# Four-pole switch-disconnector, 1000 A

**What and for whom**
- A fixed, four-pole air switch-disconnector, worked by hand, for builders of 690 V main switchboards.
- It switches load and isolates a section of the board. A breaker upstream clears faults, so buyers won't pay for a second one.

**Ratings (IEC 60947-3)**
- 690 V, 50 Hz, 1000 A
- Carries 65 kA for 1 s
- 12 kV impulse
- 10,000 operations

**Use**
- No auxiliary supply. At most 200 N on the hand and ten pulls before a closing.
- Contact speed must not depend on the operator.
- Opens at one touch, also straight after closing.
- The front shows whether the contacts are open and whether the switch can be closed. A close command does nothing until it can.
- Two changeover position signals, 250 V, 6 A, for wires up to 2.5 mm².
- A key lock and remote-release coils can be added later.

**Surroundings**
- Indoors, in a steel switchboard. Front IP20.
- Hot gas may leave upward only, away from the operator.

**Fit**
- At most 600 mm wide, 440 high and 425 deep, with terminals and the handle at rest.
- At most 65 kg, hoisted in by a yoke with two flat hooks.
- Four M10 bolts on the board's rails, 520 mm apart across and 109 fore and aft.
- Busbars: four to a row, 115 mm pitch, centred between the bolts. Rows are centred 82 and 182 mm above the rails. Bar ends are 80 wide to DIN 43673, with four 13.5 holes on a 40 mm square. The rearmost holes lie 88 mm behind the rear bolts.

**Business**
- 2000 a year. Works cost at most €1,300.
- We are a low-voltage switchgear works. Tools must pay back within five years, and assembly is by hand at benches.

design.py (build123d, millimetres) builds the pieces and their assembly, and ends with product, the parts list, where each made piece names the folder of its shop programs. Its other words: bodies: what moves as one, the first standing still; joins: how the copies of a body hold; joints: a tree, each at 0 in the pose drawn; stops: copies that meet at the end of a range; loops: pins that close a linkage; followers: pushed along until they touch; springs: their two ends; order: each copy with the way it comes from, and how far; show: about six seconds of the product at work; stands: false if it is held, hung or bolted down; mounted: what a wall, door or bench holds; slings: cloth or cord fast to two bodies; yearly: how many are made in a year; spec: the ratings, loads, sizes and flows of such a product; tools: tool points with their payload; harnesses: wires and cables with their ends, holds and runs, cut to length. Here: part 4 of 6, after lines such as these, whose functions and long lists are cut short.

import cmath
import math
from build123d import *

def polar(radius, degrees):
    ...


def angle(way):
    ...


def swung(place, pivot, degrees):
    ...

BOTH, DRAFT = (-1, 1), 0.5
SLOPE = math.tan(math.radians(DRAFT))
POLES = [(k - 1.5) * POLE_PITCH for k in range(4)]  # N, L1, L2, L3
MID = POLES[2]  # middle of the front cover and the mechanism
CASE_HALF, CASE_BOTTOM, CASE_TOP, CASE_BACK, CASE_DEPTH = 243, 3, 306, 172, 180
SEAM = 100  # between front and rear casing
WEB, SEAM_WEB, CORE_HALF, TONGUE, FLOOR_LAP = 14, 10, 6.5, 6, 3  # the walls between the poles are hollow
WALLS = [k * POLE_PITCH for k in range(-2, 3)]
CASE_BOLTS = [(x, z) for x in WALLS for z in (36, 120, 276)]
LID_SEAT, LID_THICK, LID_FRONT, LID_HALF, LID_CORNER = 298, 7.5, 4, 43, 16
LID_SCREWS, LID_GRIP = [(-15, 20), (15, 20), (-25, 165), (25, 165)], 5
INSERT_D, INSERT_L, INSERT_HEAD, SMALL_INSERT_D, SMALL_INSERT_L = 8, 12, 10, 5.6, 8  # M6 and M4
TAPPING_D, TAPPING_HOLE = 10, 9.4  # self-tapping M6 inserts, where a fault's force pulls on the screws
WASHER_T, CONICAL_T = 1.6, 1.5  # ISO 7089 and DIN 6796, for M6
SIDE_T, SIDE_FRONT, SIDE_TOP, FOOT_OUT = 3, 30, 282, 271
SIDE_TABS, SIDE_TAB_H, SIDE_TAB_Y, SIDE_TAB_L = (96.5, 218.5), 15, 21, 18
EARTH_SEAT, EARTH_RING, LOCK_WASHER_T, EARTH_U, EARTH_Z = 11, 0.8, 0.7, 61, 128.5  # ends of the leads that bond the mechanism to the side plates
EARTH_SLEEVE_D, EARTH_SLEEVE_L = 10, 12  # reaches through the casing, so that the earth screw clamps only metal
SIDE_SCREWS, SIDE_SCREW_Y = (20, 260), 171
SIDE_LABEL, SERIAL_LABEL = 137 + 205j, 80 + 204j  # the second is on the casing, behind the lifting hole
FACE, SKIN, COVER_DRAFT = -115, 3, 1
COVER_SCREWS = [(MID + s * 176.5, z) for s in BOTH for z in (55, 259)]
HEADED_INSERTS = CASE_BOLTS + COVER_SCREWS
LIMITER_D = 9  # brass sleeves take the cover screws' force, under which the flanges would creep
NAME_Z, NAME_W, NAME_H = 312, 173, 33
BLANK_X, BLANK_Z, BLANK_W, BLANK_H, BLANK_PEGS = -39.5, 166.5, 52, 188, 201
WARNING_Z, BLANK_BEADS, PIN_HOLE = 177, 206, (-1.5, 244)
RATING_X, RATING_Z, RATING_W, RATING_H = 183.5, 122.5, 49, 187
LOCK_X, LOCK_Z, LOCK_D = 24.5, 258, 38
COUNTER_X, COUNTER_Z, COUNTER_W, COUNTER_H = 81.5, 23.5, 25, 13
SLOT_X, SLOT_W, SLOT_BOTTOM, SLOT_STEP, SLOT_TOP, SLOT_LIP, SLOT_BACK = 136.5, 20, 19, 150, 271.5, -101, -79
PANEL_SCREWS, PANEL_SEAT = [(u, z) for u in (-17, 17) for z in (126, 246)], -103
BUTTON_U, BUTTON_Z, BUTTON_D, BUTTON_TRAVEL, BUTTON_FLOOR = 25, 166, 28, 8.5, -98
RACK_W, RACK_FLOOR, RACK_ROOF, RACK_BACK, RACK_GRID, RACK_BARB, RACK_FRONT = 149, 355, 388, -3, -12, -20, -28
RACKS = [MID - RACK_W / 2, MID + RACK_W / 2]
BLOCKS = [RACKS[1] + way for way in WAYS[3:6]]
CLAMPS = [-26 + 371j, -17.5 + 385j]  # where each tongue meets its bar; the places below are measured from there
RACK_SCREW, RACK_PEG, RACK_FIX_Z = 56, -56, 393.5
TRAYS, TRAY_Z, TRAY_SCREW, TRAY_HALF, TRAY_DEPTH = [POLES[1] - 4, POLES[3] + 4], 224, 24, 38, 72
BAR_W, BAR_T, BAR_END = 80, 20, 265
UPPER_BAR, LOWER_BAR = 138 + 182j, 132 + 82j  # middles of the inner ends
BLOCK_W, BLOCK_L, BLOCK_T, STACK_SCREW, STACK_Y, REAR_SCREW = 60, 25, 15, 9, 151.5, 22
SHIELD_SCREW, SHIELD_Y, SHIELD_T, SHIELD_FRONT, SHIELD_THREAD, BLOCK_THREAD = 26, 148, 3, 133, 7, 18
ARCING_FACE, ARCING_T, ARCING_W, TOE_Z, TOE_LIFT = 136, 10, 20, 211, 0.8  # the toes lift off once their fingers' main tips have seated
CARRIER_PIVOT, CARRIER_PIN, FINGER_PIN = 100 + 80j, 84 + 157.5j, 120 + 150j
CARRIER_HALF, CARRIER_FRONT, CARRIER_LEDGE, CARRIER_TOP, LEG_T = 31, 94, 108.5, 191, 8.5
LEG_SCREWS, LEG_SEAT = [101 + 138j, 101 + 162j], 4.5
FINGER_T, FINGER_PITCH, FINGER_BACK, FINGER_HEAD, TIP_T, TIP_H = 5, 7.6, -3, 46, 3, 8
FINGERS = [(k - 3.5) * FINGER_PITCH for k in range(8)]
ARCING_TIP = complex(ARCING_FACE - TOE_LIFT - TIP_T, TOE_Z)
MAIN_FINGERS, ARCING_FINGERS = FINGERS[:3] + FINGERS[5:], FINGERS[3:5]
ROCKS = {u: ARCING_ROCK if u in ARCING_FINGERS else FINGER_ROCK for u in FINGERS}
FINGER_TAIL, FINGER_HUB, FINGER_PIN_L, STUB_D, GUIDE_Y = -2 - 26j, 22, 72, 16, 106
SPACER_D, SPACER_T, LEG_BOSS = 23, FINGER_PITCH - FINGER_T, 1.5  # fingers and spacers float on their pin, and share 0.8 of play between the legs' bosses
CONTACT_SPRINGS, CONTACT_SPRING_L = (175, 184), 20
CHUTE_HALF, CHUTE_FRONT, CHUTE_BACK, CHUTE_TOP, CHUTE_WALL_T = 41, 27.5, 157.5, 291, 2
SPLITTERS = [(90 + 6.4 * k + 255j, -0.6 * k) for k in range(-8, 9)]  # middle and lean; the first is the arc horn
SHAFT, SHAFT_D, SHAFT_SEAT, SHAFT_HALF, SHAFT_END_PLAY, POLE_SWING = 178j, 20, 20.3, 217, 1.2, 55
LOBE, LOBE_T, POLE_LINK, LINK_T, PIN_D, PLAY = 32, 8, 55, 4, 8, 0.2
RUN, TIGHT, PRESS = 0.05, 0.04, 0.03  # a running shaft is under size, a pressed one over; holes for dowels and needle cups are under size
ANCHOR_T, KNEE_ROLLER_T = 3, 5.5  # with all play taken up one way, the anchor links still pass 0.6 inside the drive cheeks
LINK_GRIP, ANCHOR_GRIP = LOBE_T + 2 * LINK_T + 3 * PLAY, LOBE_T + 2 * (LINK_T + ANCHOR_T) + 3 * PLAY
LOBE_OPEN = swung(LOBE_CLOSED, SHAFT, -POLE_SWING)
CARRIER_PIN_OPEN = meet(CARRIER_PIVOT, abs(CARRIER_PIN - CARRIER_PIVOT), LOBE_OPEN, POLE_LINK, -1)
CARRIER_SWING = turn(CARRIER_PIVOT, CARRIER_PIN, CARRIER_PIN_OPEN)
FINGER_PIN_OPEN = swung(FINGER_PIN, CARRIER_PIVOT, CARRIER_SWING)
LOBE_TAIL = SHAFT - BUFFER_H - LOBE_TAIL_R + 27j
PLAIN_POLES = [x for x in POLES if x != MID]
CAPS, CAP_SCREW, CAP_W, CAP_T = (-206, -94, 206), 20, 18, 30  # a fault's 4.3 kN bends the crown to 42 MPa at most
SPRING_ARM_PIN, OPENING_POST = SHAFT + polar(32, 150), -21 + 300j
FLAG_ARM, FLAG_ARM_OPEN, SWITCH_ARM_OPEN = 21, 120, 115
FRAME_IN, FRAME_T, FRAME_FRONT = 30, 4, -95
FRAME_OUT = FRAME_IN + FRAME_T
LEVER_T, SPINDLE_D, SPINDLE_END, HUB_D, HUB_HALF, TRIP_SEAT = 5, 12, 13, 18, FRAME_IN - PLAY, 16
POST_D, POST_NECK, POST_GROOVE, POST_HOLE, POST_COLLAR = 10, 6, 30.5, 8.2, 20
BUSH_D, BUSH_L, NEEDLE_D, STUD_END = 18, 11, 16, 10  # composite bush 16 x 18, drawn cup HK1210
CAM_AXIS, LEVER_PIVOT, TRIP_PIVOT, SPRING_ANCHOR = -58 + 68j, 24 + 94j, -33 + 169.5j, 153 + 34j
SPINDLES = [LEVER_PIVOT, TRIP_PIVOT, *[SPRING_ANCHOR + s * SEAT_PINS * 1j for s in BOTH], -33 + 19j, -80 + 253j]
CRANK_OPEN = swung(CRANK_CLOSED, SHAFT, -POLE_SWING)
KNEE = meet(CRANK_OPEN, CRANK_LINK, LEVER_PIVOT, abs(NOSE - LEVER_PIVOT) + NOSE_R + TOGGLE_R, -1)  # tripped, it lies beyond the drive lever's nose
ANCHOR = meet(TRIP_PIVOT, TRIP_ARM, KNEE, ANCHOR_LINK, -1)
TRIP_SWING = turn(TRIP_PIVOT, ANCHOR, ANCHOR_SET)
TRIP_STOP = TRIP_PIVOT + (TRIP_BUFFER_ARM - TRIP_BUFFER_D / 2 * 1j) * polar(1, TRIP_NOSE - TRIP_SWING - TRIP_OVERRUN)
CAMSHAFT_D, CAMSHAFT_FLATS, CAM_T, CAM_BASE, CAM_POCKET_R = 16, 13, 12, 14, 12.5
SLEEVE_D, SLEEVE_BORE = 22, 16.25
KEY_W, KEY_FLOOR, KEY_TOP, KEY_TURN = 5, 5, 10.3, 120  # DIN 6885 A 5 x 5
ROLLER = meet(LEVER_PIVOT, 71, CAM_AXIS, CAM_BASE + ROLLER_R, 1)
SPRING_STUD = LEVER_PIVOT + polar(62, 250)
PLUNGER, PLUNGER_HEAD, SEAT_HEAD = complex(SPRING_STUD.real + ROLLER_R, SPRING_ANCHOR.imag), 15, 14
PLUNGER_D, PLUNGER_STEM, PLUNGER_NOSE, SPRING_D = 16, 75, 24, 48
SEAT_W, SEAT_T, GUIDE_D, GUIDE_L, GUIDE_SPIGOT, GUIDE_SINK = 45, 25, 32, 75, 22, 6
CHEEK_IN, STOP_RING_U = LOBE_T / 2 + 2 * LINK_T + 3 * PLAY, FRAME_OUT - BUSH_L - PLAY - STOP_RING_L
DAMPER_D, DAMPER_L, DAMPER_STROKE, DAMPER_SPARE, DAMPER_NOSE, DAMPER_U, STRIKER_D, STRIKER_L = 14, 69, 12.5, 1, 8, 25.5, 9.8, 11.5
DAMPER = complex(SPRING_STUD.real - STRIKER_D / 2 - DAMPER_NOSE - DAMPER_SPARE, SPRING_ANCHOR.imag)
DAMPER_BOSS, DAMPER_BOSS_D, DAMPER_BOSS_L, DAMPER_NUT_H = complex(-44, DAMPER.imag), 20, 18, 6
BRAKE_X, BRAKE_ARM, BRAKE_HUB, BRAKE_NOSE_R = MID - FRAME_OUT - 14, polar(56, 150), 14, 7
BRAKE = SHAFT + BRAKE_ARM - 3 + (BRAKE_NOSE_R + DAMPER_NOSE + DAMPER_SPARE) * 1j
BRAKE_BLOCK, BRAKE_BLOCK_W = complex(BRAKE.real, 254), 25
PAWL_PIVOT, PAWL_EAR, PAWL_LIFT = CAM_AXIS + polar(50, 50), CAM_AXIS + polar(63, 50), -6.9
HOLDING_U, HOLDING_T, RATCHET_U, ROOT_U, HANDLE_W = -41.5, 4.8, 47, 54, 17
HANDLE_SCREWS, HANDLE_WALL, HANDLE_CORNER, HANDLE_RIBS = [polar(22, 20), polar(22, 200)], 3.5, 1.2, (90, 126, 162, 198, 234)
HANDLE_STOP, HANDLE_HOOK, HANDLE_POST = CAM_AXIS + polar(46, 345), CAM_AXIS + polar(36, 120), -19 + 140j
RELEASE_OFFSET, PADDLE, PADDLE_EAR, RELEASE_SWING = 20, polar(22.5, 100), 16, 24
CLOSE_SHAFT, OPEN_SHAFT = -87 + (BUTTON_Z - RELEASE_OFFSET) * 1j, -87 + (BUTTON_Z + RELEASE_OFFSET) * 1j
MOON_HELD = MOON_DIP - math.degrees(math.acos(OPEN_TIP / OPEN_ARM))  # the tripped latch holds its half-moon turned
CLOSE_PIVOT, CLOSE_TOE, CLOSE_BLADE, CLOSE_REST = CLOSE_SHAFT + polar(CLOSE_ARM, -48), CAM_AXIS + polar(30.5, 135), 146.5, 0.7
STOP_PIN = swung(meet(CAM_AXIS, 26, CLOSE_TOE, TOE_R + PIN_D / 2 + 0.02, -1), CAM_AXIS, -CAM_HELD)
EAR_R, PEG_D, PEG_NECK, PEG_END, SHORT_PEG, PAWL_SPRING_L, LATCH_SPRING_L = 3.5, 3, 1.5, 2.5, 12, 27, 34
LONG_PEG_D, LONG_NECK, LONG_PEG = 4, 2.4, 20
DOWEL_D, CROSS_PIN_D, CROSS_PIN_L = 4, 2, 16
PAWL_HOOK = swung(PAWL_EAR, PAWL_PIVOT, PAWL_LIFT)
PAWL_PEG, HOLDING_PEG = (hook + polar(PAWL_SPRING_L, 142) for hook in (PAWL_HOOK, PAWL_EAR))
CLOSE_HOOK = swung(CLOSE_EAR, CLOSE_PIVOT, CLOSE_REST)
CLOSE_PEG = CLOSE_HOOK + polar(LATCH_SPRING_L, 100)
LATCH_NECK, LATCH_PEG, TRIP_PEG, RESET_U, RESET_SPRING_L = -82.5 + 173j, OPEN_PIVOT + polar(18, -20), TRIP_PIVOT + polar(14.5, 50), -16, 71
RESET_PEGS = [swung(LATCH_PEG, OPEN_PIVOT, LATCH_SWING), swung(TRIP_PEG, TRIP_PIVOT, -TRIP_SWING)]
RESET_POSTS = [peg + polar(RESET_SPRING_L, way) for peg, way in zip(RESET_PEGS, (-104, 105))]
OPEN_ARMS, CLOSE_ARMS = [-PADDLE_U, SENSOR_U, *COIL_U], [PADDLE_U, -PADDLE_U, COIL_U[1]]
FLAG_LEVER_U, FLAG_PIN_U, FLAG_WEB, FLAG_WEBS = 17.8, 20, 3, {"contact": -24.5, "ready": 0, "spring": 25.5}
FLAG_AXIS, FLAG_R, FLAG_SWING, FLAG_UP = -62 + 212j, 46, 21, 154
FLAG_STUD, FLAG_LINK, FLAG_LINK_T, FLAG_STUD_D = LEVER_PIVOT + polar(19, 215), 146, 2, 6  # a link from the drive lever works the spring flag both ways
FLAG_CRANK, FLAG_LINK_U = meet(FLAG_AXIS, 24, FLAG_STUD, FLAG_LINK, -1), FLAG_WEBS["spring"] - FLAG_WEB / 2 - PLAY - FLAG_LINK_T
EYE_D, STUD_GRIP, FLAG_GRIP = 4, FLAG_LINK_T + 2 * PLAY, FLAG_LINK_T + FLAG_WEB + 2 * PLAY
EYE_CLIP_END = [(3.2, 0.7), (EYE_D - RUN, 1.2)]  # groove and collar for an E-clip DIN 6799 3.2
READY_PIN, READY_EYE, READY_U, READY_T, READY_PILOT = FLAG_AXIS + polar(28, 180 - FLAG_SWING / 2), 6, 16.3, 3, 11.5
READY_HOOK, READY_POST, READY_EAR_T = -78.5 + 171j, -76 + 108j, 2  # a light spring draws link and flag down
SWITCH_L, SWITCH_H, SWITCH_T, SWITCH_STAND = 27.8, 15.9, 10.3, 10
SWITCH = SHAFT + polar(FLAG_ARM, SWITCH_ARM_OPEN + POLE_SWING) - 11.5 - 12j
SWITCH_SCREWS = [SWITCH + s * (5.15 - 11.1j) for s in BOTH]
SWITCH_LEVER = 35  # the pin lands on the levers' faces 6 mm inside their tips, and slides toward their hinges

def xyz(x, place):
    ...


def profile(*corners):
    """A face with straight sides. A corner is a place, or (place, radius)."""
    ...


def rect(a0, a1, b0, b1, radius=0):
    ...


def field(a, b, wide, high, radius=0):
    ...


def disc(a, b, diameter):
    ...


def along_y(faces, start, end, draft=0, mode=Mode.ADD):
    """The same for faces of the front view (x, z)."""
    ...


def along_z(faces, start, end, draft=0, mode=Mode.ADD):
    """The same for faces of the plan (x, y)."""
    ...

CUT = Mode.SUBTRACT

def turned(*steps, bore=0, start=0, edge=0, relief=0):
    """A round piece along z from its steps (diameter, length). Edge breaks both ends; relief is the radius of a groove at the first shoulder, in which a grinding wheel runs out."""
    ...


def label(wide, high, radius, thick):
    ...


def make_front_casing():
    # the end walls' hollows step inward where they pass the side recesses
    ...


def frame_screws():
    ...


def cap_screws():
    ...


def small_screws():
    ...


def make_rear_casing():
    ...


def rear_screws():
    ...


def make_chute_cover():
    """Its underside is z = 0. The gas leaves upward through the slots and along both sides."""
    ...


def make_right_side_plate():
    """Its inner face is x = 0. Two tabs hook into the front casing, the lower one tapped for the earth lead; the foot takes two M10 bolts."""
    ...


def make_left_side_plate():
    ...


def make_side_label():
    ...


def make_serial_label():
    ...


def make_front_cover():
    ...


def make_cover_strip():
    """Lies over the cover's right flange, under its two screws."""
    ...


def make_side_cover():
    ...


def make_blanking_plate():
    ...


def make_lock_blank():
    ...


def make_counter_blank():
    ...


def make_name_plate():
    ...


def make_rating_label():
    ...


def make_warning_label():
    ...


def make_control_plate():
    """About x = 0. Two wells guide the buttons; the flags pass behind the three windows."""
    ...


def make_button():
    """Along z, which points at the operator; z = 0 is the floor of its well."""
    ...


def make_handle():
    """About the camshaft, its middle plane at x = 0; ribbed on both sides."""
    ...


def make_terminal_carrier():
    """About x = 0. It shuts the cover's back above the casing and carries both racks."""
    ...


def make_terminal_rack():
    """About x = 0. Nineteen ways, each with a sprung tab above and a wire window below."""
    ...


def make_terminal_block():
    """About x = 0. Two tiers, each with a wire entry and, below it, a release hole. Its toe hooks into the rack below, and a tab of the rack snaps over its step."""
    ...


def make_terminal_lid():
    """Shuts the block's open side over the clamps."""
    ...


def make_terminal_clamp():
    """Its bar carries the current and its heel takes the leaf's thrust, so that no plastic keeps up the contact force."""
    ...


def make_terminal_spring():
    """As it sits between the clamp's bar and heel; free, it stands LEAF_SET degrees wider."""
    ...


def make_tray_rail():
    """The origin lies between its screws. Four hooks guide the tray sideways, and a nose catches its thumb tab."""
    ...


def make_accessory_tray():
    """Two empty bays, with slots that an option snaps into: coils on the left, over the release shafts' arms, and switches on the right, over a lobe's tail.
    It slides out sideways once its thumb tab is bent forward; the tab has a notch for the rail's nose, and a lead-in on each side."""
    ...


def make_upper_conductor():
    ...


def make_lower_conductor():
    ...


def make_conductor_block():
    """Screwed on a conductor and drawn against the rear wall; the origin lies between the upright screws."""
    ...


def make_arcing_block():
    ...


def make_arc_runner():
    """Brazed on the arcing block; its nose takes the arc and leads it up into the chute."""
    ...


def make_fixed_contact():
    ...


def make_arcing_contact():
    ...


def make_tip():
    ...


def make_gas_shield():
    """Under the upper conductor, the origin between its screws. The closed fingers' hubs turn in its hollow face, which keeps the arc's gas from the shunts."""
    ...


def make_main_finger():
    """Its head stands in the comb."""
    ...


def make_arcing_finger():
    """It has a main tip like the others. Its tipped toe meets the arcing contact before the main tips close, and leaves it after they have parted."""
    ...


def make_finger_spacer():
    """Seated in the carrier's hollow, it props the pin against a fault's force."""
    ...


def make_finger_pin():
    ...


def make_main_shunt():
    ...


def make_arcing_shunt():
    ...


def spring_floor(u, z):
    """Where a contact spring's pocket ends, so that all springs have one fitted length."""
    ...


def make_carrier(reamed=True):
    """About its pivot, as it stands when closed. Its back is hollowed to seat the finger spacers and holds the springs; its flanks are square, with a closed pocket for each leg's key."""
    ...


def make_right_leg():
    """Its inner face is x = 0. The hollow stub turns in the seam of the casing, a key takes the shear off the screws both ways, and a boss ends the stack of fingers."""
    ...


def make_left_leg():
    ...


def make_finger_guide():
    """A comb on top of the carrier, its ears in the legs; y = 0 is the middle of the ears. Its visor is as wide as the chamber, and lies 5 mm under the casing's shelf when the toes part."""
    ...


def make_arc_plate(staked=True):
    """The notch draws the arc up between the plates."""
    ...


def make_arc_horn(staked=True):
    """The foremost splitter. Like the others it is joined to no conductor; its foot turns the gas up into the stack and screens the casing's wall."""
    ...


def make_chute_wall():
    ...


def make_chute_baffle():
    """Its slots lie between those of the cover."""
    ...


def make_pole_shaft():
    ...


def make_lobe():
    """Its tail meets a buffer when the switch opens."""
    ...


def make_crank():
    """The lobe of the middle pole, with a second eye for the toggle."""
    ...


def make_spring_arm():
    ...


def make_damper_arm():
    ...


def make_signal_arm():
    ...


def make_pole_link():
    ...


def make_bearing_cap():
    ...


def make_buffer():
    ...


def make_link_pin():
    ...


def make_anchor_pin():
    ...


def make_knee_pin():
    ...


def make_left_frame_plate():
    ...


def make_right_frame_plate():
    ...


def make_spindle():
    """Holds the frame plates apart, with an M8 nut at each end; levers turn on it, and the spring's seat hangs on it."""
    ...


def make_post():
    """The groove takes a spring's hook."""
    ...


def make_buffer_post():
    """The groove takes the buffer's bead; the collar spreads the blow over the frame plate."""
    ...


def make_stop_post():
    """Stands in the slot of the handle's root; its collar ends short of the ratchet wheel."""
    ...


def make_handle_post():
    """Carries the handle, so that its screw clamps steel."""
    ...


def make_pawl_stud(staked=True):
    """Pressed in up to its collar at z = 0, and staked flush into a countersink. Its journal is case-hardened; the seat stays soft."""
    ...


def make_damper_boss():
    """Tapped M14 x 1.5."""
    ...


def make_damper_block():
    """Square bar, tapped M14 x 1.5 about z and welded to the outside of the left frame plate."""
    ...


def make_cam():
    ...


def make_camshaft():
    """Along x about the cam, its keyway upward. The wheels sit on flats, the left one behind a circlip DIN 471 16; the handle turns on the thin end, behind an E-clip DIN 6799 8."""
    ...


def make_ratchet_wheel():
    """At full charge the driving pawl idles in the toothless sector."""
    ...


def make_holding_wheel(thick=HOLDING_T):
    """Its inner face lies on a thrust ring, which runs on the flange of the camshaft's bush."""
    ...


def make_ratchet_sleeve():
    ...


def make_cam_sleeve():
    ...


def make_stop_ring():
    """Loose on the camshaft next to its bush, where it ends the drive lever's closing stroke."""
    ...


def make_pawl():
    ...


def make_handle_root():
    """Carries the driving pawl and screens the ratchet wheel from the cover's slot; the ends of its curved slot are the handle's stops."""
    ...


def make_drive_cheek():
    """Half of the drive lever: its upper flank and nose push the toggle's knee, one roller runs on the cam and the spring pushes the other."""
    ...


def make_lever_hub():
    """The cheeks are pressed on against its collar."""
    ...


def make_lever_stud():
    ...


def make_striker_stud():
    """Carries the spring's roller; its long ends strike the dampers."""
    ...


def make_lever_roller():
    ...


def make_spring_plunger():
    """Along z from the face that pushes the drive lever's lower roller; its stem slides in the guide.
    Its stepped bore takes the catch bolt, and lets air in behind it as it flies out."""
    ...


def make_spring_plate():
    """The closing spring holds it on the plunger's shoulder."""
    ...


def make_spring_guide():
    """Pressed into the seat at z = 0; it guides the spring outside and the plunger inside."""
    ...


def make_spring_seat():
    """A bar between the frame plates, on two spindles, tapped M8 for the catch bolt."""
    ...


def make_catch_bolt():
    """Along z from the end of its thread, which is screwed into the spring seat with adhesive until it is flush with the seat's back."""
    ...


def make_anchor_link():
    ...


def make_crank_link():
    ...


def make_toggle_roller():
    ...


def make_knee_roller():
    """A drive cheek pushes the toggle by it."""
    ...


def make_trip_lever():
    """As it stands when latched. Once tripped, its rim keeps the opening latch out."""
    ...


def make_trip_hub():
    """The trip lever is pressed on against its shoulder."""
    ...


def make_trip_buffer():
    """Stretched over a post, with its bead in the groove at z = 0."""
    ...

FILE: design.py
def make_flag_stud():
    """Pressed into the right drive cheek up to its collar at z = 0."""
    return turned((FLAG_STUD_D + TIGHT, LEVER_T - PLAY), (8, FLAG_LINK_U - CHEEK_IN - LEVER_T - PLAY), (EYE_D - RUN, STUD_GRIP), *EYE_CLIP_END, start=PLAY - LEVER_T, edge=0.3)


def make_flag_pin():
    """From under its head."""
    return turned((7, 1), (EYE_D - RUN, FLAG_GRIP), *EYE_CLIP_END, start=-1, edge=0.3)


# ---------------------------------------------------------------- Coil springs at their fitted length, the coils drawn as a tube
def between(a, clear_a, b, clear_b):
    way = (b - a) / abs(b - a)
    return a + way * clear_a, b - way * clear_b


def hooked(name, a, neck_a, b, neck_b):
    """The outer ends of a spring whose hooks lie round necks of these diameters, or (None) in the holes of ears."""
    beyond = [WIRES[name] + neck / 2 if neck else WIRES[name] / 2 + 0.1 for neck in (neck_a, neck_b)]
    return between(a, -beyond[0], b, -beyond[1])


def span(ends):
    return abs(ends[1] - ends[0])


WIRES = {"opening": 3, "handle": 1.1, "reset": 1.2, "release": 0.8, "pawl": 0.8, "latch": 1, "ready": 0.4}
CLOSING_SPRING = between(PLUNGER, PLUNGER_HEAD, SPRING_ANCHOR, SEAT_HEAD)
OPENING_SPRING = hooked("opening", SPRING_ARM_PIN, POST_NECK, OPENING_POST, POST_NECK)
HANDLE_SPRING = hooked("handle", HANDLE_HOOK, PEG_NECK, HANDLE_POST, POST_NECK)
RESET_SPRINGS = [hooked("reset", peg, LONG_NECK, post, LONG_NECK) for peg, post in zip(RESET_PEGS, RESET_POSTS)]
READY_SPRING = between(READY_HOOK, 0.3, READY_POST, -WIRES["ready"] - LONG_NECK / 2)
RELEASE_SPRING = hooked("release", CLOSE_SHAFT + PADDLE_EAR, None, OPEN_SHAFT + polar(PADDLE_EAR, MOON_HELD), None)
PAWL_SPRING = hooked("pawl", PAWL_HOOK, None, PAWL_PEG, PEG_NECK)
HOLDING_SPRING = hooked("pawl", PAWL_EAR, None, HOLDING_PEG, PEG_NECK)
LATCH_SPRING = hooked("latch", CLOSE_HOOK, None, CLOSE_PEG, PEG_NECK)
SPRINGS = {  # wire, outside, active coils, free length, fitted length, ends
    "closing": (7.5, SPRING_D, 7.5, 122, span(CLOSING_SPRING), "closed"),  # 830 to 2690 N, 50 J; at the worst place 1.6 times what the poles ask, before friction
    "opening": (WIRES["opening"], 22, 22, 104, span(OPENING_SPRING), "hooks"),  # 77 to 225 N; with the contact springs 12 J, and the toes part at 2.8 m/s
    "handle": (WIRES["handle"], 10.5, 35, 57, span(HANDLE_SPRING), "hooks"),  # 10 to 25 N
    "reset": (WIRES["reset"], 8.5, 33, 53, span(RESET_SPRINGS[0]), "hooks"),  # 38 N tripped; latched, 23 N on the trip lever, and 33 N that draw the latch out from under its half-moon
    "ready": (WIRES["ready"], 4.5, 72.25, 38, span(READY_SPRING), "hooks"),  # 0.8 to 1.4 N
    "release": (WIRES["release"], 8, 21, 30, span(RELEASE_SPRING), "hooks"),  # 6 to 11 N: keeps the half-moons from turning under the closing shock
    "pawl": (WIRES["pawl"], 8, 12.25, 24, span(PAWL_SPRING), "hooks"),  # 3 to 6 N
    "latch": (WIRES["latch"], 8.5, 11.25, 27, span(LATCH_SPRING), "hooks"),  # 20 to 24 N: brings the closing latch home with its half-moon dragging on it
    "contact": (0.9, 5.5, 11, 23, CONTACT_SPRING_L, "closed"),  # a pair gives 35 N at first touch, 77 N after 3.9 of wipe
    "button": (0.6, 10, 3, 18.5, 13, "closed"),  # 3 to 7.5 N
}


def coil(name):
    """A quarter coil sets the hooks crosswise."""
    wire, outside, coils, _, fitted, ends = SPRINGS[name]
    radius, eye = (outside - wire) / 2, outside - wire if ends == "hooks" else 0
    hooks = (Plane.XZ, Plane((0, 0, fitted), x_dir=(1, 0, 0), z_dir=(0, 1, 0)).rotated((0, 0, 360 * coils))) if eye else ()
    with BuildPart() as spring:
        add(turned((outside, fitted - 2 * eye), bore=outside - 2 * wire, start=eye))
        for plane in hooks:
            with BuildLine(plane) as hook:
                Line((radius, outside), (radius, outside / 2))
                CenterArc((0, outside / 2), radius, 0, -230)
            with BuildSketch(Plane(plane.from_local_coords((radius, outside)))):
                Circle(wire / 2 - 0.01)
            sweep(path=hook.wire())
    return spring.part


def make_closing_spring():
    return coil("closing")


def make_opening_spring():
    return coil("opening")


def make_handle_spring():
    return coil("handle")


def make_reset_spring():
    return coil("reset")


def make_ready_spring():
    return coil("ready")


def make_release_spring():
    return coil("release")


def make_pawl_spring():
    return coil("pawl")


def make_latch_spring():
    return coil("latch")


def make_contact_spring():
    return coil("contact")


def make_button_spring():
    return coil("button")


# ---------------------------------------------------------------- Standard parts
# Machine screws with no conical or lock washer have a polyamide locking patch, DIN 267-28
def make_cap_screw(length):
    """ISO 4762 M6."""
    with BuildPart() as screw:
        add(turned((6, length), (10, 6), start=-length, edge=0.5))
        with BuildSketch(Plane.XY.offset(6)):
            RegularPolygon(2.5, 6, major_radius=False)
        extrude(amount=-3.3, mode=CUT)
    return screw.part


def make_pan_screw(diameter, length, head, high):
    """ISO 7045, or a thread-forming screw with the same head."""
    with BuildPart() as screw:
        revolve(Plane.XZ * profile(-length * 1j, complex(diameter * 0.38, -length), complex(diameter / 2, diameter * 0.12 - length), diameter / 2, head / 2, (complex(head / 2, high), high * 0.6), high * 1j), Axis.Z)
        along_z([field(0, 0, head * 0.5, head * 0.12), field(0, 0, head * 0.12, head * 0.5)], high, high * 0.4, mode=CUT)
    return screw.part


def make_nut():
    """DIN 6923 M8."""
    with BuildPart() as nut:
        revolve(Plane.XZ * profile(4, 8.95, 8.95 + 1.2j, 6.4 + 2.3j, 4 + 2.3j), Axis.Z)
        with BuildSketch():
            RegularPolygon(6.5, 6, major_radius=False)
            Circle(4, mode=CUT)
        extrude(amount=8)
    return nut.part


def make_washer():
    return turned((12, WASHER_T), bore=6.4)


def make_small_washer():
    """ISO 7093 3."""
    return turned((9, 0.8), bore=3.2)


def make_conical_washer():
    """DIN 6796 6, pressed flat."""
    return turned((14, CONICAL_T), bore=6.4)


def make_lock_washer():
    """DIN 6798 A 6.4, pressed flat."""
    with BuildPart() as washer:
        add(turned((11, LOCK_WASHER_T), bore=6.4))
        with PolarLocations(5.5, 12):
            Box(2.6, 0.5, 2, mode=CUT)
    return washer.part


def make_earth_sleeve():
    return turned((EARTH_SLEEVE_D, EARTH_SLEEVE_L), bore=6.4)


def make_cover_sleeve():
    return turned((LIMITER_D, SKIN), bore=6.6)


def make_insert():
    return turned((INSERT_D, INSERT_L - 1), (INSERT_HEAD, 1), bore=6, start=-INSERT_L)


def make_tapping_insert():
    return turned((TAPPING_D, INSERT_L), bore=6, start=-INSERT_L, edge=0.5)


def make_small_insert():
    return turned((SMALL_INSERT_D, SMALL_INSERT_L), bore=4, start=-SMALL_INSERT_L)


def make_e_clip(groove, outside, thick):
    with BuildPart() as clip:
        add(turned((outside, thick), bore=groove))
        along_z(rect(0, outside, -groove * 0.42, groove * 0.42), 0, thick, mode=CUT)
    return clip.part


def make_dowel(diameter, length):
    return turned((diameter, length), edge=diameter / 10)


def make_spring_pin(diameter, length):
    """ISO 8752, as driven in."""
    with BuildPart() as pin:
        add(turned((diameter, length), bore=0.6 * diameter, edge=diameter / 10))
        along_z(rect(-diameter, 0, -0.06 * diameter, 0.06 * diameter), 0, length, mode=CUT)
    return pin.part


def make_peg(diameter, length, neck):
    """A grooved pin that holds in a drilled hole; z = 0 is the neck that a spring hooks into."""
    return turned((diameter, length - PEG_END - 0.65), (neck, 1.3), (diameter, PEG_END - 0.65), start=PEG_END - length, edge=0.3)


def make_circlip():
    """DIN 471 16 x 1, in its groove."""
    with BuildPart() as ring:
        along_z([disc(0, 0.4, 18.7), rect(-5, 5, -11, -5, 1.5)], 0, 1)
        along_z([disc(0, 0, 15.2), rect(-1.6, 1.6, -12, 0)] + [disc(s * 3.3, -9, 1.7) for s in BOTH], 0, 1, mode=CUT)
    return ring.part


def make_thrust_ring():
    """DIN 988 16 x 22 x 1.5."""
    return turned((SLEEVE_D, 1.5), bore=CAMSHAFT_D)


def make_key():
    return label(CAM_T, KEY_W, KEY_W / 2, KEY_W)


def make_camshaft_bush():
    return turned((BUSH_D, BUSH_L), (24, 1), bore=CAMSHAFT_D, start=-BUSH_L)


def make_needle_bearing():
    return turned((NEEDLE_D, 10), bore=SPINDLE_D + 0.03)


def make_damper_body():
    """Its front end is z = 0; two flats at the other end take a spanner."""
    with BuildPart() as body:
        add(turned((11, 5.6), (DAMPER_D, DAMPER_L - 8.6), (11, 3), start=-DAMPER_L))
        along_z([field(0, s * 7.2, DAMPER_D, 4) for s in BOTH], -DAMPER_L, 4.2 - DAMPER_L, mode=CUT)
        along_z(disc(0, 0, 5), 0, -24, mode=CUT)
    return body.part


def make_damper_rod():
    """Drawn out."""
    with BuildPart() as rod:
        add(turned((4.8, 9.6 + DAMPER_STROKE + DAMPER_NOSE - 5), (10, 5), start=-9.6))
        chamfer(rod.edges().group_by(Axis.Z)[-1], 1.5)
    return rod.part


def make_damper_nut():
    with BuildPart() as nut:
        with BuildSketch():
            RegularPolygon(8.5, 6, major_radius=False, rotation=30)
            Circle(DAMPER_D / 2, mode=CUT)
        extrude(amount=DAMPER_NUT_H)
    return nut.part


def make_switch_spacer():
    return turned((6, SWITCH_STAND), bore=3.2)


def make_switch_body():
    """A V3 changeover switch: x toward the lever's end, y toward the lever, one side on z = 0."""
    mid = SWITCH_T / 2
    with BuildPart() as body:
        along_z(field(0, 0, SWITCH_L, SWITCH_H, 1), 0, SWITCH_T)
        for z in (0, SWITCH_T - 2.4):
            along_z(field(-11.5, 8.15, 3, 2), z, z + 2.4)
        along_z(disc(-11.5, 8.2, 1.6), 1, SWITCH_T - 1, mode=CUT)
        along_z([disc(s * 11.1, -s * 5.15, 3.1) for s in BOTH], 0, SWITCH_T, mode=CUT)
        along_y(disc(6.3, mid, 4), 2, SWITCH_H, mode=CUT)
        along_z([field(-9, -11.45, 0.5, 9), field(17.4, 4.5, 9, 0.5), field(17.4, -1.5, 9, 0.5)], mid - 2.4, mid + 2.4)  # common, normally closed, normally open
    return body.part


def make_switch_lever():
    mid = SWITCH_T / 2
    with BuildPart() as lever:
        along_z(disc(-11.5, 8.2, 1.4), 1.1, SWITCH_T - 1.1)
        along_z(Pos(-11.5, 8.2) * Rot(0, 0, 6.9) * rect(0, SWITCH_LEVER, 0.4, 0.9), mid - 2.2, mid + 2.2)
        along_y(disc(6.3, mid, 3), 6.85, 10.85)
    return lever.part


# ---------------------------------------------------------------- Placing
def side(x, place, degrees=0):
    """For a piece drawn in the side view."""
    return Pos(*xyz(x, place)) * Rot(degrees, 0, 0)


def axial(x, place, way=1):
    """For a round piece whose z points to +x (1) or -x (-1)."""
    return Pos(*xyz(x, place)) * Rot(0, 90 * way, 0)


def facing(x, y, z, way=-1):
    """For a piece whose z points to the front (-1) or the rear (1)."""
    return Pos(x, y, z) * Rot(-90 * way, 0, 0)


def strung(x, start, end):
    """For a round piece whose z runs from one place of the side view toward another."""
    return side(x, start, angle(end - start) - 90)


def link(x, start, end):
    return side(x, start, angle(end - start))


def on_carrier(place):
    return swung(place, CARRIER_PIVOT, CARRIER_SWING)


def layer(hand, inner=LOBE_T / 2 + PLAY, thick=LINK_T):
    """Where a link or roller starts in x, left (-1) or right (1) of a lobe's middle."""
    return inner if hand > 0 else -inner - thick


OPENING_X, DAMPER_X = MID - FRAME_OUT - POST_GROOVE, [MID + s * DAMPER_U for s in BOTH]
DAMPERS = [facing(*xyz(x, DAMPER), 1) for x in DAMPER_X] + [side(BRAKE_X, BRAKE, 180)]
PAWL_X = [MID + RATCHET_U, MID - FRAME_OUT - 2 - LEVER_T]  # driving, holding
LATCH_X, RESET_X, HANDLE_SPRING_X = MID + FRAME_OUT + 2, MID + RESET_U, MID + FRAME_OUT + POST_GROOVE
FLAG_LINK_X, READY_SPRING_X, SIGNAL_X = MID + FLAG_LINK_U, MID + READY_U + READY_EAR_T / 2, MID + FRAME_IN - 1 - LEVER_T
SWITCH_X = [MID + FRAME_OUT + SWITCH_STAND + n * SWITCH_T for n in (1, 2)]
UPPER_TOP, LOWER_TOP = UPPER_BAR.imag + BAR_T / 2, LOWER_BAR.imag + BAR_T / 2
LEANS = {u: CARRIER_SWING - rock for u, rock in ROCKS.items()}
CONTACT_SPRING_ENDS = [(x + u, on_carrier(spring_floor(u, z)), on_carrier(spring_floor(u, z) + CONTACT_SPRING_L)) for x in POLES for u in FINGERS for z in CONTACT_SPRINGS]
LINK_PINS = [(x, CARRIER_PIN_OPEN, 1) for x in POLES] + [(x, LOBE_OPEN, math.copysign(1, x)) for x in POLES] + [(MID, CRANK_OPEN, 1)]
PINNED = [*[(MID + u, OPEN_SHAFT, MOON_HELD) for u in OPEN_ARMS], *[(MID + u, CLOSE_SHAFT) for u in CLOSE_ARMS],
          (MID - FLAG_PIN_U, FLAG_AXIS), (MID + FLAG_LEVER_U + LEVER_T / 2, FLAG_AXIS)]
STUDS = [(MID + ROOT_U, PAWL_PIVOT, -1), (MID - FRAME_OUT, PAWL_PIVOT, -1), (MID + FRAME_OUT, CLOSE_PIVOT, 1)]
SIDE_FIXINGS = [axial(s * CASE_HALF, complex(SIDE_SCREW_Y, z), s) for s in BOTH for z in SIDE_SCREWS]
COVER_FIXINGS = [facing(x, -SKIN if x < 0 else -2 * SKIN, z) for x, z in COVER_SCREWS]
HANDLE_FIXINGS = [axial(SLOT_X + HANDLE_W / 2, CAM_AXIS + at) for at in HANDLE_SCREWS]
EARTH_FIXINGS = [facing(x, SIDE_TAB_Y - EARTH_SLEEVE_L, SIDE_TABS[0]) for x in WALLS[::4]] + [facing(MID + s * EARTH_U, -FRAME_T, EARTH_Z) for s in BOTH]
EARTH_LUGS = [place * Pos(0, 0, LOCK_WASHER_T) for place in EARTH_FIXINGS]  # each on a serrated washer, which bites through the plating
SMALL_FIXINGS = [  # the mouth of each M4 insert, and what its screw grips
    *[(Pos(x + u, y, LID_SEAT), LID_GRIP) for x in POLES for u, y in LID_SCREWS],
    *[(axial(x + s * CARRIER_HALF, on_carrier(at), s), LEG_SEAT) for x in POLES for s in BOTH for at in LEG_SCREWS],
    *[(facing(x, 0, z), SKIN) for x, z in small_screws()],
]

if __name__ == "__main__":
    def copies(piece, places):
        return [place * piece for place in places]

    button = make_button()
    assembly = Compound(children=[
        Location() * make_front_casing(),  # Front casing-1
        Location() * make_rear_casing(),  # Rear casing-1
        *copies(make_insert(), [facing(x, 0, z) for x, z in HEADED_INSERTS] + SIDE_FIXINGS),  # Insert
        *copies(make_tapping_insert(), [facing(x, 0, z) for x, z in frame_screws() + cap_screws()]),  # Tapping insert
        *copies(make_small_insert(), [place for place, _ in SMALL_FIXINGS]),  # Small insert
        *copies(make_pan_screw(4, 12, 8, 3.1), [place * Pos(0, 0, grip) for place, grip in SMALL_FIXINGS]),  # Pan screw
        *copies(make_washer(), [facing(x, SEAM + SEAM_WEB, z, 1) for x, z in CASE_BOLTS] + [facing(x, -CAP_T, z) for x, z in cap_screws()] + COVER_FIXINGS),  # Washer
        *copies(make_cap_screw(110), [facing(x, SEAM + SEAM_WEB + WASHER_T, z, 1) for x, z in CASE_BOLTS]),  # Casing bolt
        Pos(-CASE_HALF, 0, 0) * make_left_side_plate(),  # Left side plate-1
        Pos(CASE_HALF, 0, 0) * make_right_side_plate(),  # Right side plate-1
        *copies(make_pan_screw(6, 16, 12, 4.6), [place * Pos(0, 0, SIDE_T) for place in SIDE_FIXINGS]),  # Side screw
        *copies(make_earth_sleeve(), [facing(x, SIDE_TAB_Y, SIDE_TABS[0]) for x in WALLS[::4]]),  # Earth sleeve
        *copies(make_lock_washer(), EARTH_FIXINGS),  # Earth lock washer
        *copies(make_pan_screw(6, 20, 12, 4.6), [place * Pos(0, 0, EARTH_RING) for place in EARTH_LUGS[:2]]),  # Earth screw
        *copies(make_pan_screw(6, 8, 12, 4.6), [place * Pos(0, 0, EARTH_RING) for place in EARTH_LUGS[2:]]),  # Bonding screw
        axial(CASE_HALF + SIDE_T, SIDE_LABEL) * make_side_label(),  # Side label-1
        axial(CASE_HALF - SERIAL_LABEL.real * SLOPE, SERIAL_LABEL) * Rot(-DRAFT, 0, 0) * make_serial_label(),  # Serial label-1
        *copies(make_chute_cover(), [Pos(x, 0, LID_SEAT) for x in POLES]),  # Chute cover

        Location() * make_front_cover(),  # Front cover-1
        Location() * make_cover_strip(),  # Cover strip-1
        Location() * make_side_cover(),  # Side cover-1
        *copies(make_cover_sleeve(), [facing(x, 0, z) for x, z in COVER_SCREWS] + [facing(x, -SKIN, z) for x, z in COVER_SCREWS[2:]]),  # Cover sleeve
        *copies(make_pan_screw(6, 16, 12, 4.6), [place * Pos(0, 0, WASHER_T) for place in COVER_FIXINGS]),  # Cover screw
        facing(BLANK_X, FACE + SKIN, BLANK_Z, 1) * make_blanking_plate(),  # Blanking plate-1
        facing(LOCK_X, FACE + 1.5, LOCK_Z) * make_lock_blank(),  # Lock blank-1
        facing(COUNTER_X, FACE + 1.5, COUNTER_Z) * make_counter_blank(),  # Counter blank-1

        facing(MID, FACE + 0.5, NAME_Z) * make_name_plate(),  # Name plate-1
        facing(RATING_X, FACE + 0.5, RATING_Z) * make_rating_label(),  # Rating label-1
        facing(BLANK_X, FACE + SKIN, WARNING_Z) * make_warning_label(),  # Warning label-1
        Pos(MID, 0, 0) * make_control_plate(),  # Control plate-1
        *copies(make_pan_screw(4, 8, 8, 3.1), [facing(MID + u, PANEL_SEAT - 2.5, z) for u, z in PANEL_SCREWS]
                + [Pos(x + s * SHIELD_SCREW, SHIELD_Y, UPPER_TOP - BAR_T - SHIELD_T) * Rot(180, 0, 0) for x in POLES for s in BOTH]),  # Small screw
        facing(MID - BUTTON_U, BUTTON_FLOOR, BUTTON_Z) * button,  # Open button-1
        facing(MID + BUTTON_U, BUTTON_FLOOR, BUTTON_Z) * button,  # Close button-1
        *copies(make_button_spring(), [facing(MID + s * BUTTON_U, BUTTON_FLOOR, BUTTON_Z) for s in BOTH]),  # Button spring
        side(SLOT_X, CAM_AXIS) * make_handle(),  # Handle-1

        Pos(MID, 0, 0) * make_terminal_carrier(),  # Terminal carrier-1
        *copies(make_terminal_rack(), [Pos(x, 0, 0) for x in RACKS]),  # Terminal rack
        *copies(make_pan_screw(3.5, 13, 6.6, 2.9), [facing(x + RACK_SCREW, RACK_BACK - SKIN, RACK_FIX_Z) for x in RACKS]),  # Rack screw
        *copies(make_terminal_block(), [Pos(x, 0, 0) for x in BLOCKS]),  # Terminal block
        *copies(make_terminal_lid(), [Pos(x, 0, 0) for x in BLOCKS]),  # Terminal lid
        *copies(make_terminal_clamp(), [side(x, at) for x in BLOCKS for at in CLAMPS]),  # Terminal clamp
        *copies(make_terminal_spring(), [side(x, at) for x in BLOCKS for at in CLAMPS]),  # Terminal spring
        *copies(make_tray_rail(), [Pos(x, 0, TRAY_Z) for x in TRAYS]),  # Tray rail
        *copies(make_accessory_tray(), [Pos(x, 0, TRAY_Z) for x in TRAYS]),  # Accessory tray
        *copies(make_switch_body(), [axial(x, SWITCH, -1) for x in SWITCH_X]),  # Auxiliary switch
        *copies(make_switch_lever(), [axial(x, SWITCH, -1) for x in SWITCH_X]),  # Switch lever
        *copies(make_switch_spacer(), [axial(MID + FRAME_OUT, at) for at in SWITCH_SCREWS]),  # Switch spacer
        *copies(make_pan_screw(3, 35, 5.6, 2.4), [axial(SWITCH_X[1], at) for at in SWITCH_SCREWS]),  # Switch screw

        *copies(make_upper_conductor(), [side(x, UPPER_BAR) for x in POLES]),  # Upper conductor
        *copies(make_lower_conductor(), [side(x, LOWER_BAR) for x in POLES]),  # Lower conductor
        *copies(make_conductor_block(), [Pos(x, STACK_Y, z) for z in (UPPER_TOP, LOWER_TOP) for x in POLES]),  # Conductor block
        *copies(make_arcing_block(), [Pos(x, STACK_Y, UPPER_TOP + BLOCK_T) for x in POLES]),  # Arcing block
        *copies(make_arc_runner(), [Pos(x, STACK_Y, UPPER_TOP + BLOCK_T + ARCING_T) for x in POLES]),  # Arc runner
        *copies(make_fixed_contact(), [facing(*xyz(x, UPPER_BAR)) for x in POLES]),  # Fixed contact
        *copies(make_arcing_contact(), [facing(x, ARCING_FACE + TIP_T, UPPER_TOP + BLOCK_T + ARCING_T / 2) for x in POLES]),  # Arcing contact
        *copies(make_gas_shield(), [Pos(x, SHIELD_Y, UPPER_TOP - BAR_T) for x in POLES]),  # Gas shield
        *copies(make_conical_washer(), [facing(x, CASE_BACK, z, 1) for x, z in rear_screws()]
                + [Pos(x + s * STACK_SCREW, STACK_Y, z) for z in (UPPER_TOP - BAR_T - CONICAL_T, LOWER_TOP + BLOCK_T) for x in POLES for s in BOTH]
                + [facing(x, -FRAME_T, z) for x, z in frame_screws()] + HANDLE_FIXINGS),  # Conical washer
        *copies(make_cap_screw(45), [Pos(x + s * STACK_SCREW, STACK_Y, UPPER_TOP - BAR_T - CONICAL_T) * Rot(180, 0, 0) for x in POLES for s in BOTH]),  # Stack screw
        *copies(make_cap_screw(25), [facing(x, CASE_BACK + CONICAL_T, z, 1) for x, z in rear_screws()]),  # Block screw
        *copies(make_cap_screw(30), [Pos(x + s * STACK_SCREW, STACK_Y, LOWER_TOP + BLOCK_T + CONICAL_T) for x in POLES for s in BOTH]),  # Conductor screw
        *copies(make_carrier(), [side(x, CARRIER_PIVOT, CARRIER_SWING) for x in POLES]),  # Carrier
        *copies(make_left_leg(), [side(x - CARRIER_HALF, CARRIER_PIVOT, CARRIER_SWING) for x in POLES]),  # Left leg
        *copies(make_right_leg(), [side(x + CARRIER_HALF, CARRIER_PIVOT, CARRIER_SWING) for x in POLES]),  # Right leg
        *copies(make_finger_guide(), [side(x, on_carrier(complex(GUIDE_Y, CARRIER_TOP)), CARRIER_SWING) for x in POLES]),  # Finger guide
        *copies(make_finger_pin(), [axial(x, FINGER_PIN_OPEN) for x in POLES]),  # Finger pin
        *copies(make_main_finger(), [side(x + u - FINGER_T / 2, FINGER_PIN_OPEN, LEANS[u]) for x in POLES for u in MAIN_FINGERS]),  # Main finger
        *copies(make_arcing_finger(), [side(x + u - FINGER_T / 2, FINGER_PIN_OPEN, LEANS[u]) for x in POLES for u in ARCING_FINGERS]),  # Arcing finger
        *copies(make_finger_spacer(), [axial(x + u + (FINGER_PITCH - SPACER_T) / 2, FINGER_PIN_OPEN) for x in POLES for u in FINGERS[:-1]]),  # Finger spacer
        *copies(make_tip(), [side(x + u, FINGER_PIN_OPEN, LEANS[u]) * facing(*xyz(0, UPPER_BAR - 2 * TIP_T - FINGER_PIN), 1) for x in POLES for u in MAIN_FINGERS + ARCING_FINGERS]),  # Moving tip
        *copies(make_tip(), [side(x + u, FINGER_PIN_OPEN, LEANS[u]) * facing(*xyz(0, ARCING_TIP - FINGER_PIN), 1) for x in POLES for u in ARCING_FINGERS]),  # Arcing tip
        *copies(make_main_shunt(), [side(x, LOWER_BAR) for x in POLES]),  # Main shunt
        *copies(make_arcing_shunt(), [side(x, LOWER_BAR) for x in POLES]),  # Arcing shunt
        *copies(make_contact_spring(), [strung(*ends) for ends in CONTACT_SPRING_ENDS]),  # Contact spring
        *copies(make_arc_horn(), [side(x, *SPLITTERS[0]) for x in POLES]),  # Arc horn
        *copies(make_arc_plate(), [side(x, *at) for x in POLES for at in SPLITTERS[1:]]),  # Arc plate
        *copies(make_chute_wall(), [Pos(x + u, 0, 0) for x in POLES for u in (-CHUTE_HALF - CHUTE_WALL_T, CHUTE_HALF)]),  # Chute wall
        *copies(make_chute_baffle(), [Pos(x, 0, CHUTE_TOP) for x in POLES]),  # Chute baffle

        axial(0, SHAFT) * make_pole_shaft(),  # Pole shaft-1
        *copies(make_lobe(), [side(x - LOBE_T / 2, SHAFT) for x in PLAIN_POLES]),  # Lobe
        side(MID - LOBE_T / 2, SHAFT) * make_crank(),  # Crank-1
        side(OPENING_X - POST_GROOVE - LOBE_T, SHAFT) * make_spring_arm(),  # Spring arm-1
        side(BRAKE_X - LOBE_T / 2, SHAFT) * make_damper_arm(),  # Damper arm-1
        *copies(make_signal_arm(), [side(SIGNAL_X, SHAFT, FLAG_ARM_OPEN), side(MID + FRAME_OUT + 1, SHAFT, SWITCH_ARM_OPEN)]),  # Signal arm
        axial(MID + FRAME_OUT + 1, SHAFT + polar(FLAG_ARM, SWITCH_ARM_OPEN)) * make_dowel(DOWEL_D, 28),  # Switch pin-1
        *copies(make_bearing_cap(), [side(x, SHAFT) for x in CAPS]),  # Bearing cap
        *copies(make_cap_screw(40), [facing(x, -CAP_T - WASHER_T, z) for x, z in cap_screws()]),  # Bearing screw
        *copies(make_buffer(), [facing(x, 0, LOBE_TAIL.imag) for x in PLAIN_POLES]),  # Buffer
        *copies(make_pole_link(), [link(x + layer(s), LOBE_OPEN, CARRIER_PIN_OPEN) for x in POLES for s in BOTH]),  # Pole link
        *copies(make_link_pin(), [axial(*at) for at in LINK_PINS]),  # Link pin
        strung(OPENING_X, *OPENING_SPRING) * Rot(0, 0, 90) * make_opening_spring(),  # Opening spring-1

        Pos(MID, 0, 0) * make_left_frame_plate(),  # Left frame plate-1
        Pos(MID, 0, 0) * make_right_frame_plate(),  # Right frame plate-1
        *copies(make_cap_screw(16), [facing(x, -FRAME_T - CONICAL_T, z) for x, z in frame_screws()]),  # Frame screw
        *copies(make_spindle(), [axial(MID, at) for at in SPINDLES]),  # Spindle
        *copies(make_nut(), [axial(MID + s * FRAME_OUT, at, s) for s in BOTH for at in SPINDLES]),  # Nut
        *copies(make_post(), [axial(OPENING_X - POST_GROOVE, SPRING_ARM_PIN), axial(MID - FRAME_OUT, OPENING_POST, -1), axial(MID + FRAME_OUT, HANDLE_POST)]),  # Post
        axial(MID + FRAME_OUT, HANDLE_STOP) * make_stop_post(),  # Stop post-1
        axial(MID - FRAME_IN, TRIP_STOP) * make_buffer_post(),  # Buffer post-1
        *copies(make_damper_boss(), [facing(*xyz(x, DAMPER_BOSS)) for x in DAMPER_X]),  # Damper boss
        side(BRAKE_X, BRAKE_BLOCK) * make_damper_block(),  # Damper block-1
        *copies(make_damper_nut(), [facing(*xyz(x, DAMPER_BOSS - DAMPER_BOSS_L)) for x in DAMPER_X] + [side(BRAKE_X, BRAKE_BLOCK + DAMPER_BOSS_L * 1j)]),  # Damper nut
        *copies(make_damper_body(), DAMPERS),  # Damper body
        *copies(make_damper_rod(), [place * Pos(0, 0, DAMPER_SPARE - DAMPER_STROKE) for place in DAMPERS]),  # Damper rod
        axial(MID - FRAME_IN + POST_GROOVE, TRIP_STOP) * make_trip_buffer(),  # Trip buffer-1
        *copies(make_pawl_stud(), [axial(*at) for at in STUDS]),  # Pawl stud
        *copies(make_camshaft_bush(), [axial(MID + s * FRAME_OUT, CAM_AXIS, s) for s in BOTH]),  # Camshaft bush
        side(MID, CAM_AXIS, KEY_TURN - 90) * make_camshaft(),  # Camshaft-1
        side(MID - CAM_T / 2, CAM_AXIS) * make_cam(),  # Cam-1
        *copies(make_cam_sleeve(), [axial(MID + s * CAM_T / 2, CAM_AXIS, s) for s in BOTH]),  # Cam sleeve
        *copies(make_stop_ring(), [axial(MID + s * STOP_RING_U, CAM_AXIS, s) for s in BOTH]),  # Stop ring
        side(MID, CAM_AXIS + polar(KEY_FLOOR, KEY_TURN), KEY_TURN - 90) * make_key(),  # Key-1
        side(MID + RATCHET_U, CAM_AXIS) * make_ratchet_wheel(),  # Ratchet wheel-1
        side(MID + HOLDING_U, CAM_AXIS) * make_holding_wheel(),  # Holding wheel-1
        axial(MID + FRAME_OUT + 1.2, CAM_AXIS) * make_ratchet_sleeve(),  # Ratchet sleeve-1
        *copies(make_thrust_ring(), [axial(MID + RATCHET_U + LEVER_T, CAM_AXIS), axial(MID - FRAME_OUT - 1.2, CAM_AXIS, -1)]),  # Thrust ring
        axial(MID + HOLDING_U, CAM_AXIS, -1) * make_circlip(),  # Circlip-1
        axial(MID + RATCHET_U + LEVER_T, STOP_PIN, -1) * make_dowel(PIN_D, 16),  # Stop pin-1
        *copies(make_pawl(), [side(PAWL_X[0], PAWL_PIVOT, PAWL_LIFT), side(PAWL_X[1], PAWL_PIVOT)]),  # Pawl
        *copies(make_pawl_spring(), [strung(x + LEVER_T / 2, *ends) for x, ends in zip(PAWL_X, (PAWL_SPRING, HOLDING_SPRING))]),  # Pawl spring
        strung(LATCH_X + LEVER_T / 2, *LATCH_SPRING) * make_latch_spring(),  # Latch spring-1
        side(MID + ROOT_U, CAM_AXIS) * make_handle_root(),  # Handle root-1
        *copies(make_handle_post(), [axial(MID + ROOT_U + LEVER_T, CAM_AXIS + at) for at in HANDLE_SCREWS]),  # Handle post
        *copies(make_cap_screw(12), [place * Pos(0, 0, CONICAL_T) for place in HANDLE_FIXINGS]),  # Handle screw
        strung(HANDLE_SPRING_X, *HANDLE_SPRING) * Rot(0, 0, 90) * make_handle_spring(),  # Handle spring-1
        *copies(make_drive_cheek(), [side(MID + u, LEVER_PIVOT) for u in (-CHEEK_IN - LEVER_T, CHEEK_IN)]),  # Drive cheek
        axial(MID, LEVER_PIVOT) * make_lever_hub(),  # Lever hub-1
        axial(MID, TRIP_PIVOT) * make_trip_hub(),  # Trip hub-1
        axial(MID, ROLLER) * make_lever_stud(),  # Lever stud-1
        axial(MID, SPRING_STUD) * make_striker_stud(),  # Striker stud-1
        *copies(make_lever_roller(), [axial(MID, at) for at in (ROLLER, SPRING_STUD)]),  # Lever roller
        *copies(make_needle_bearing(), [axial(MID + s, at, s) for at in (ROLLER, SPRING_STUD) for s in BOTH]),  # Needle bearing
        strung(MID, PLUNGER, SPRING_ANCHOR) * make_spring_plunger(),  # Spring plunger-1
        strung(MID, CLOSING_SPRING[0], PLUNGER) * make_spring_plate(),  # Spring plate-1
        strung(MID, SPRING_ANCHOR, PLUNGER) * make_spring_seat(),  # Spring seat-1
        strung(MID, CLOSING_SPRING[1], PLUNGER) * make_spring_guide(),  # Spring guide-1
        strung(MID, *CLOSING_SPRING) * make_closing_spring(),  # Closing spring-1
        strung(MID, SPRING_ANCHOR, PLUNGER) * Pos(0, 0, SEAT_HEAD - GUIDE_SINK) * make_catch_bolt(),  # Catch bolt-1
        side(MID - LOBE_T / 2, TRIP_PIVOT, -TRIP_SWING) * make_trip_lever(),  # Trip lever-1
        *copies(make_anchor_link(), [link(MID + layer(s, ANCHOR_GRIP / 2 - ANCHOR_T - 0.05, ANCHOR_T), KNEE, ANCHOR) for s in BOTH]),  # Anchor link
        *copies(make_crank_link(), [link(MID + layer(s), KNEE, CRANK_OPEN) for s in BOTH]),  # Crank link
        *copies(make_toggle_roller(), [axial(MID + layer(s), ANCHOR) for s in BOTH] + [axial(MID + s * 0.05, KNEE, s) for s in BOTH]),  # Toggle roller
        *copies(make_knee_roller(), [axial(MID + s * ANCHOR_GRIP / 2, KNEE, s) for s in BOTH]),  # Knee roller
        axial(MID, ANCHOR) * make_anchor_pin(),  # Anchor pin-1
        axial(MID, KNEE) * make_knee_pin(),  # Knee pin-1
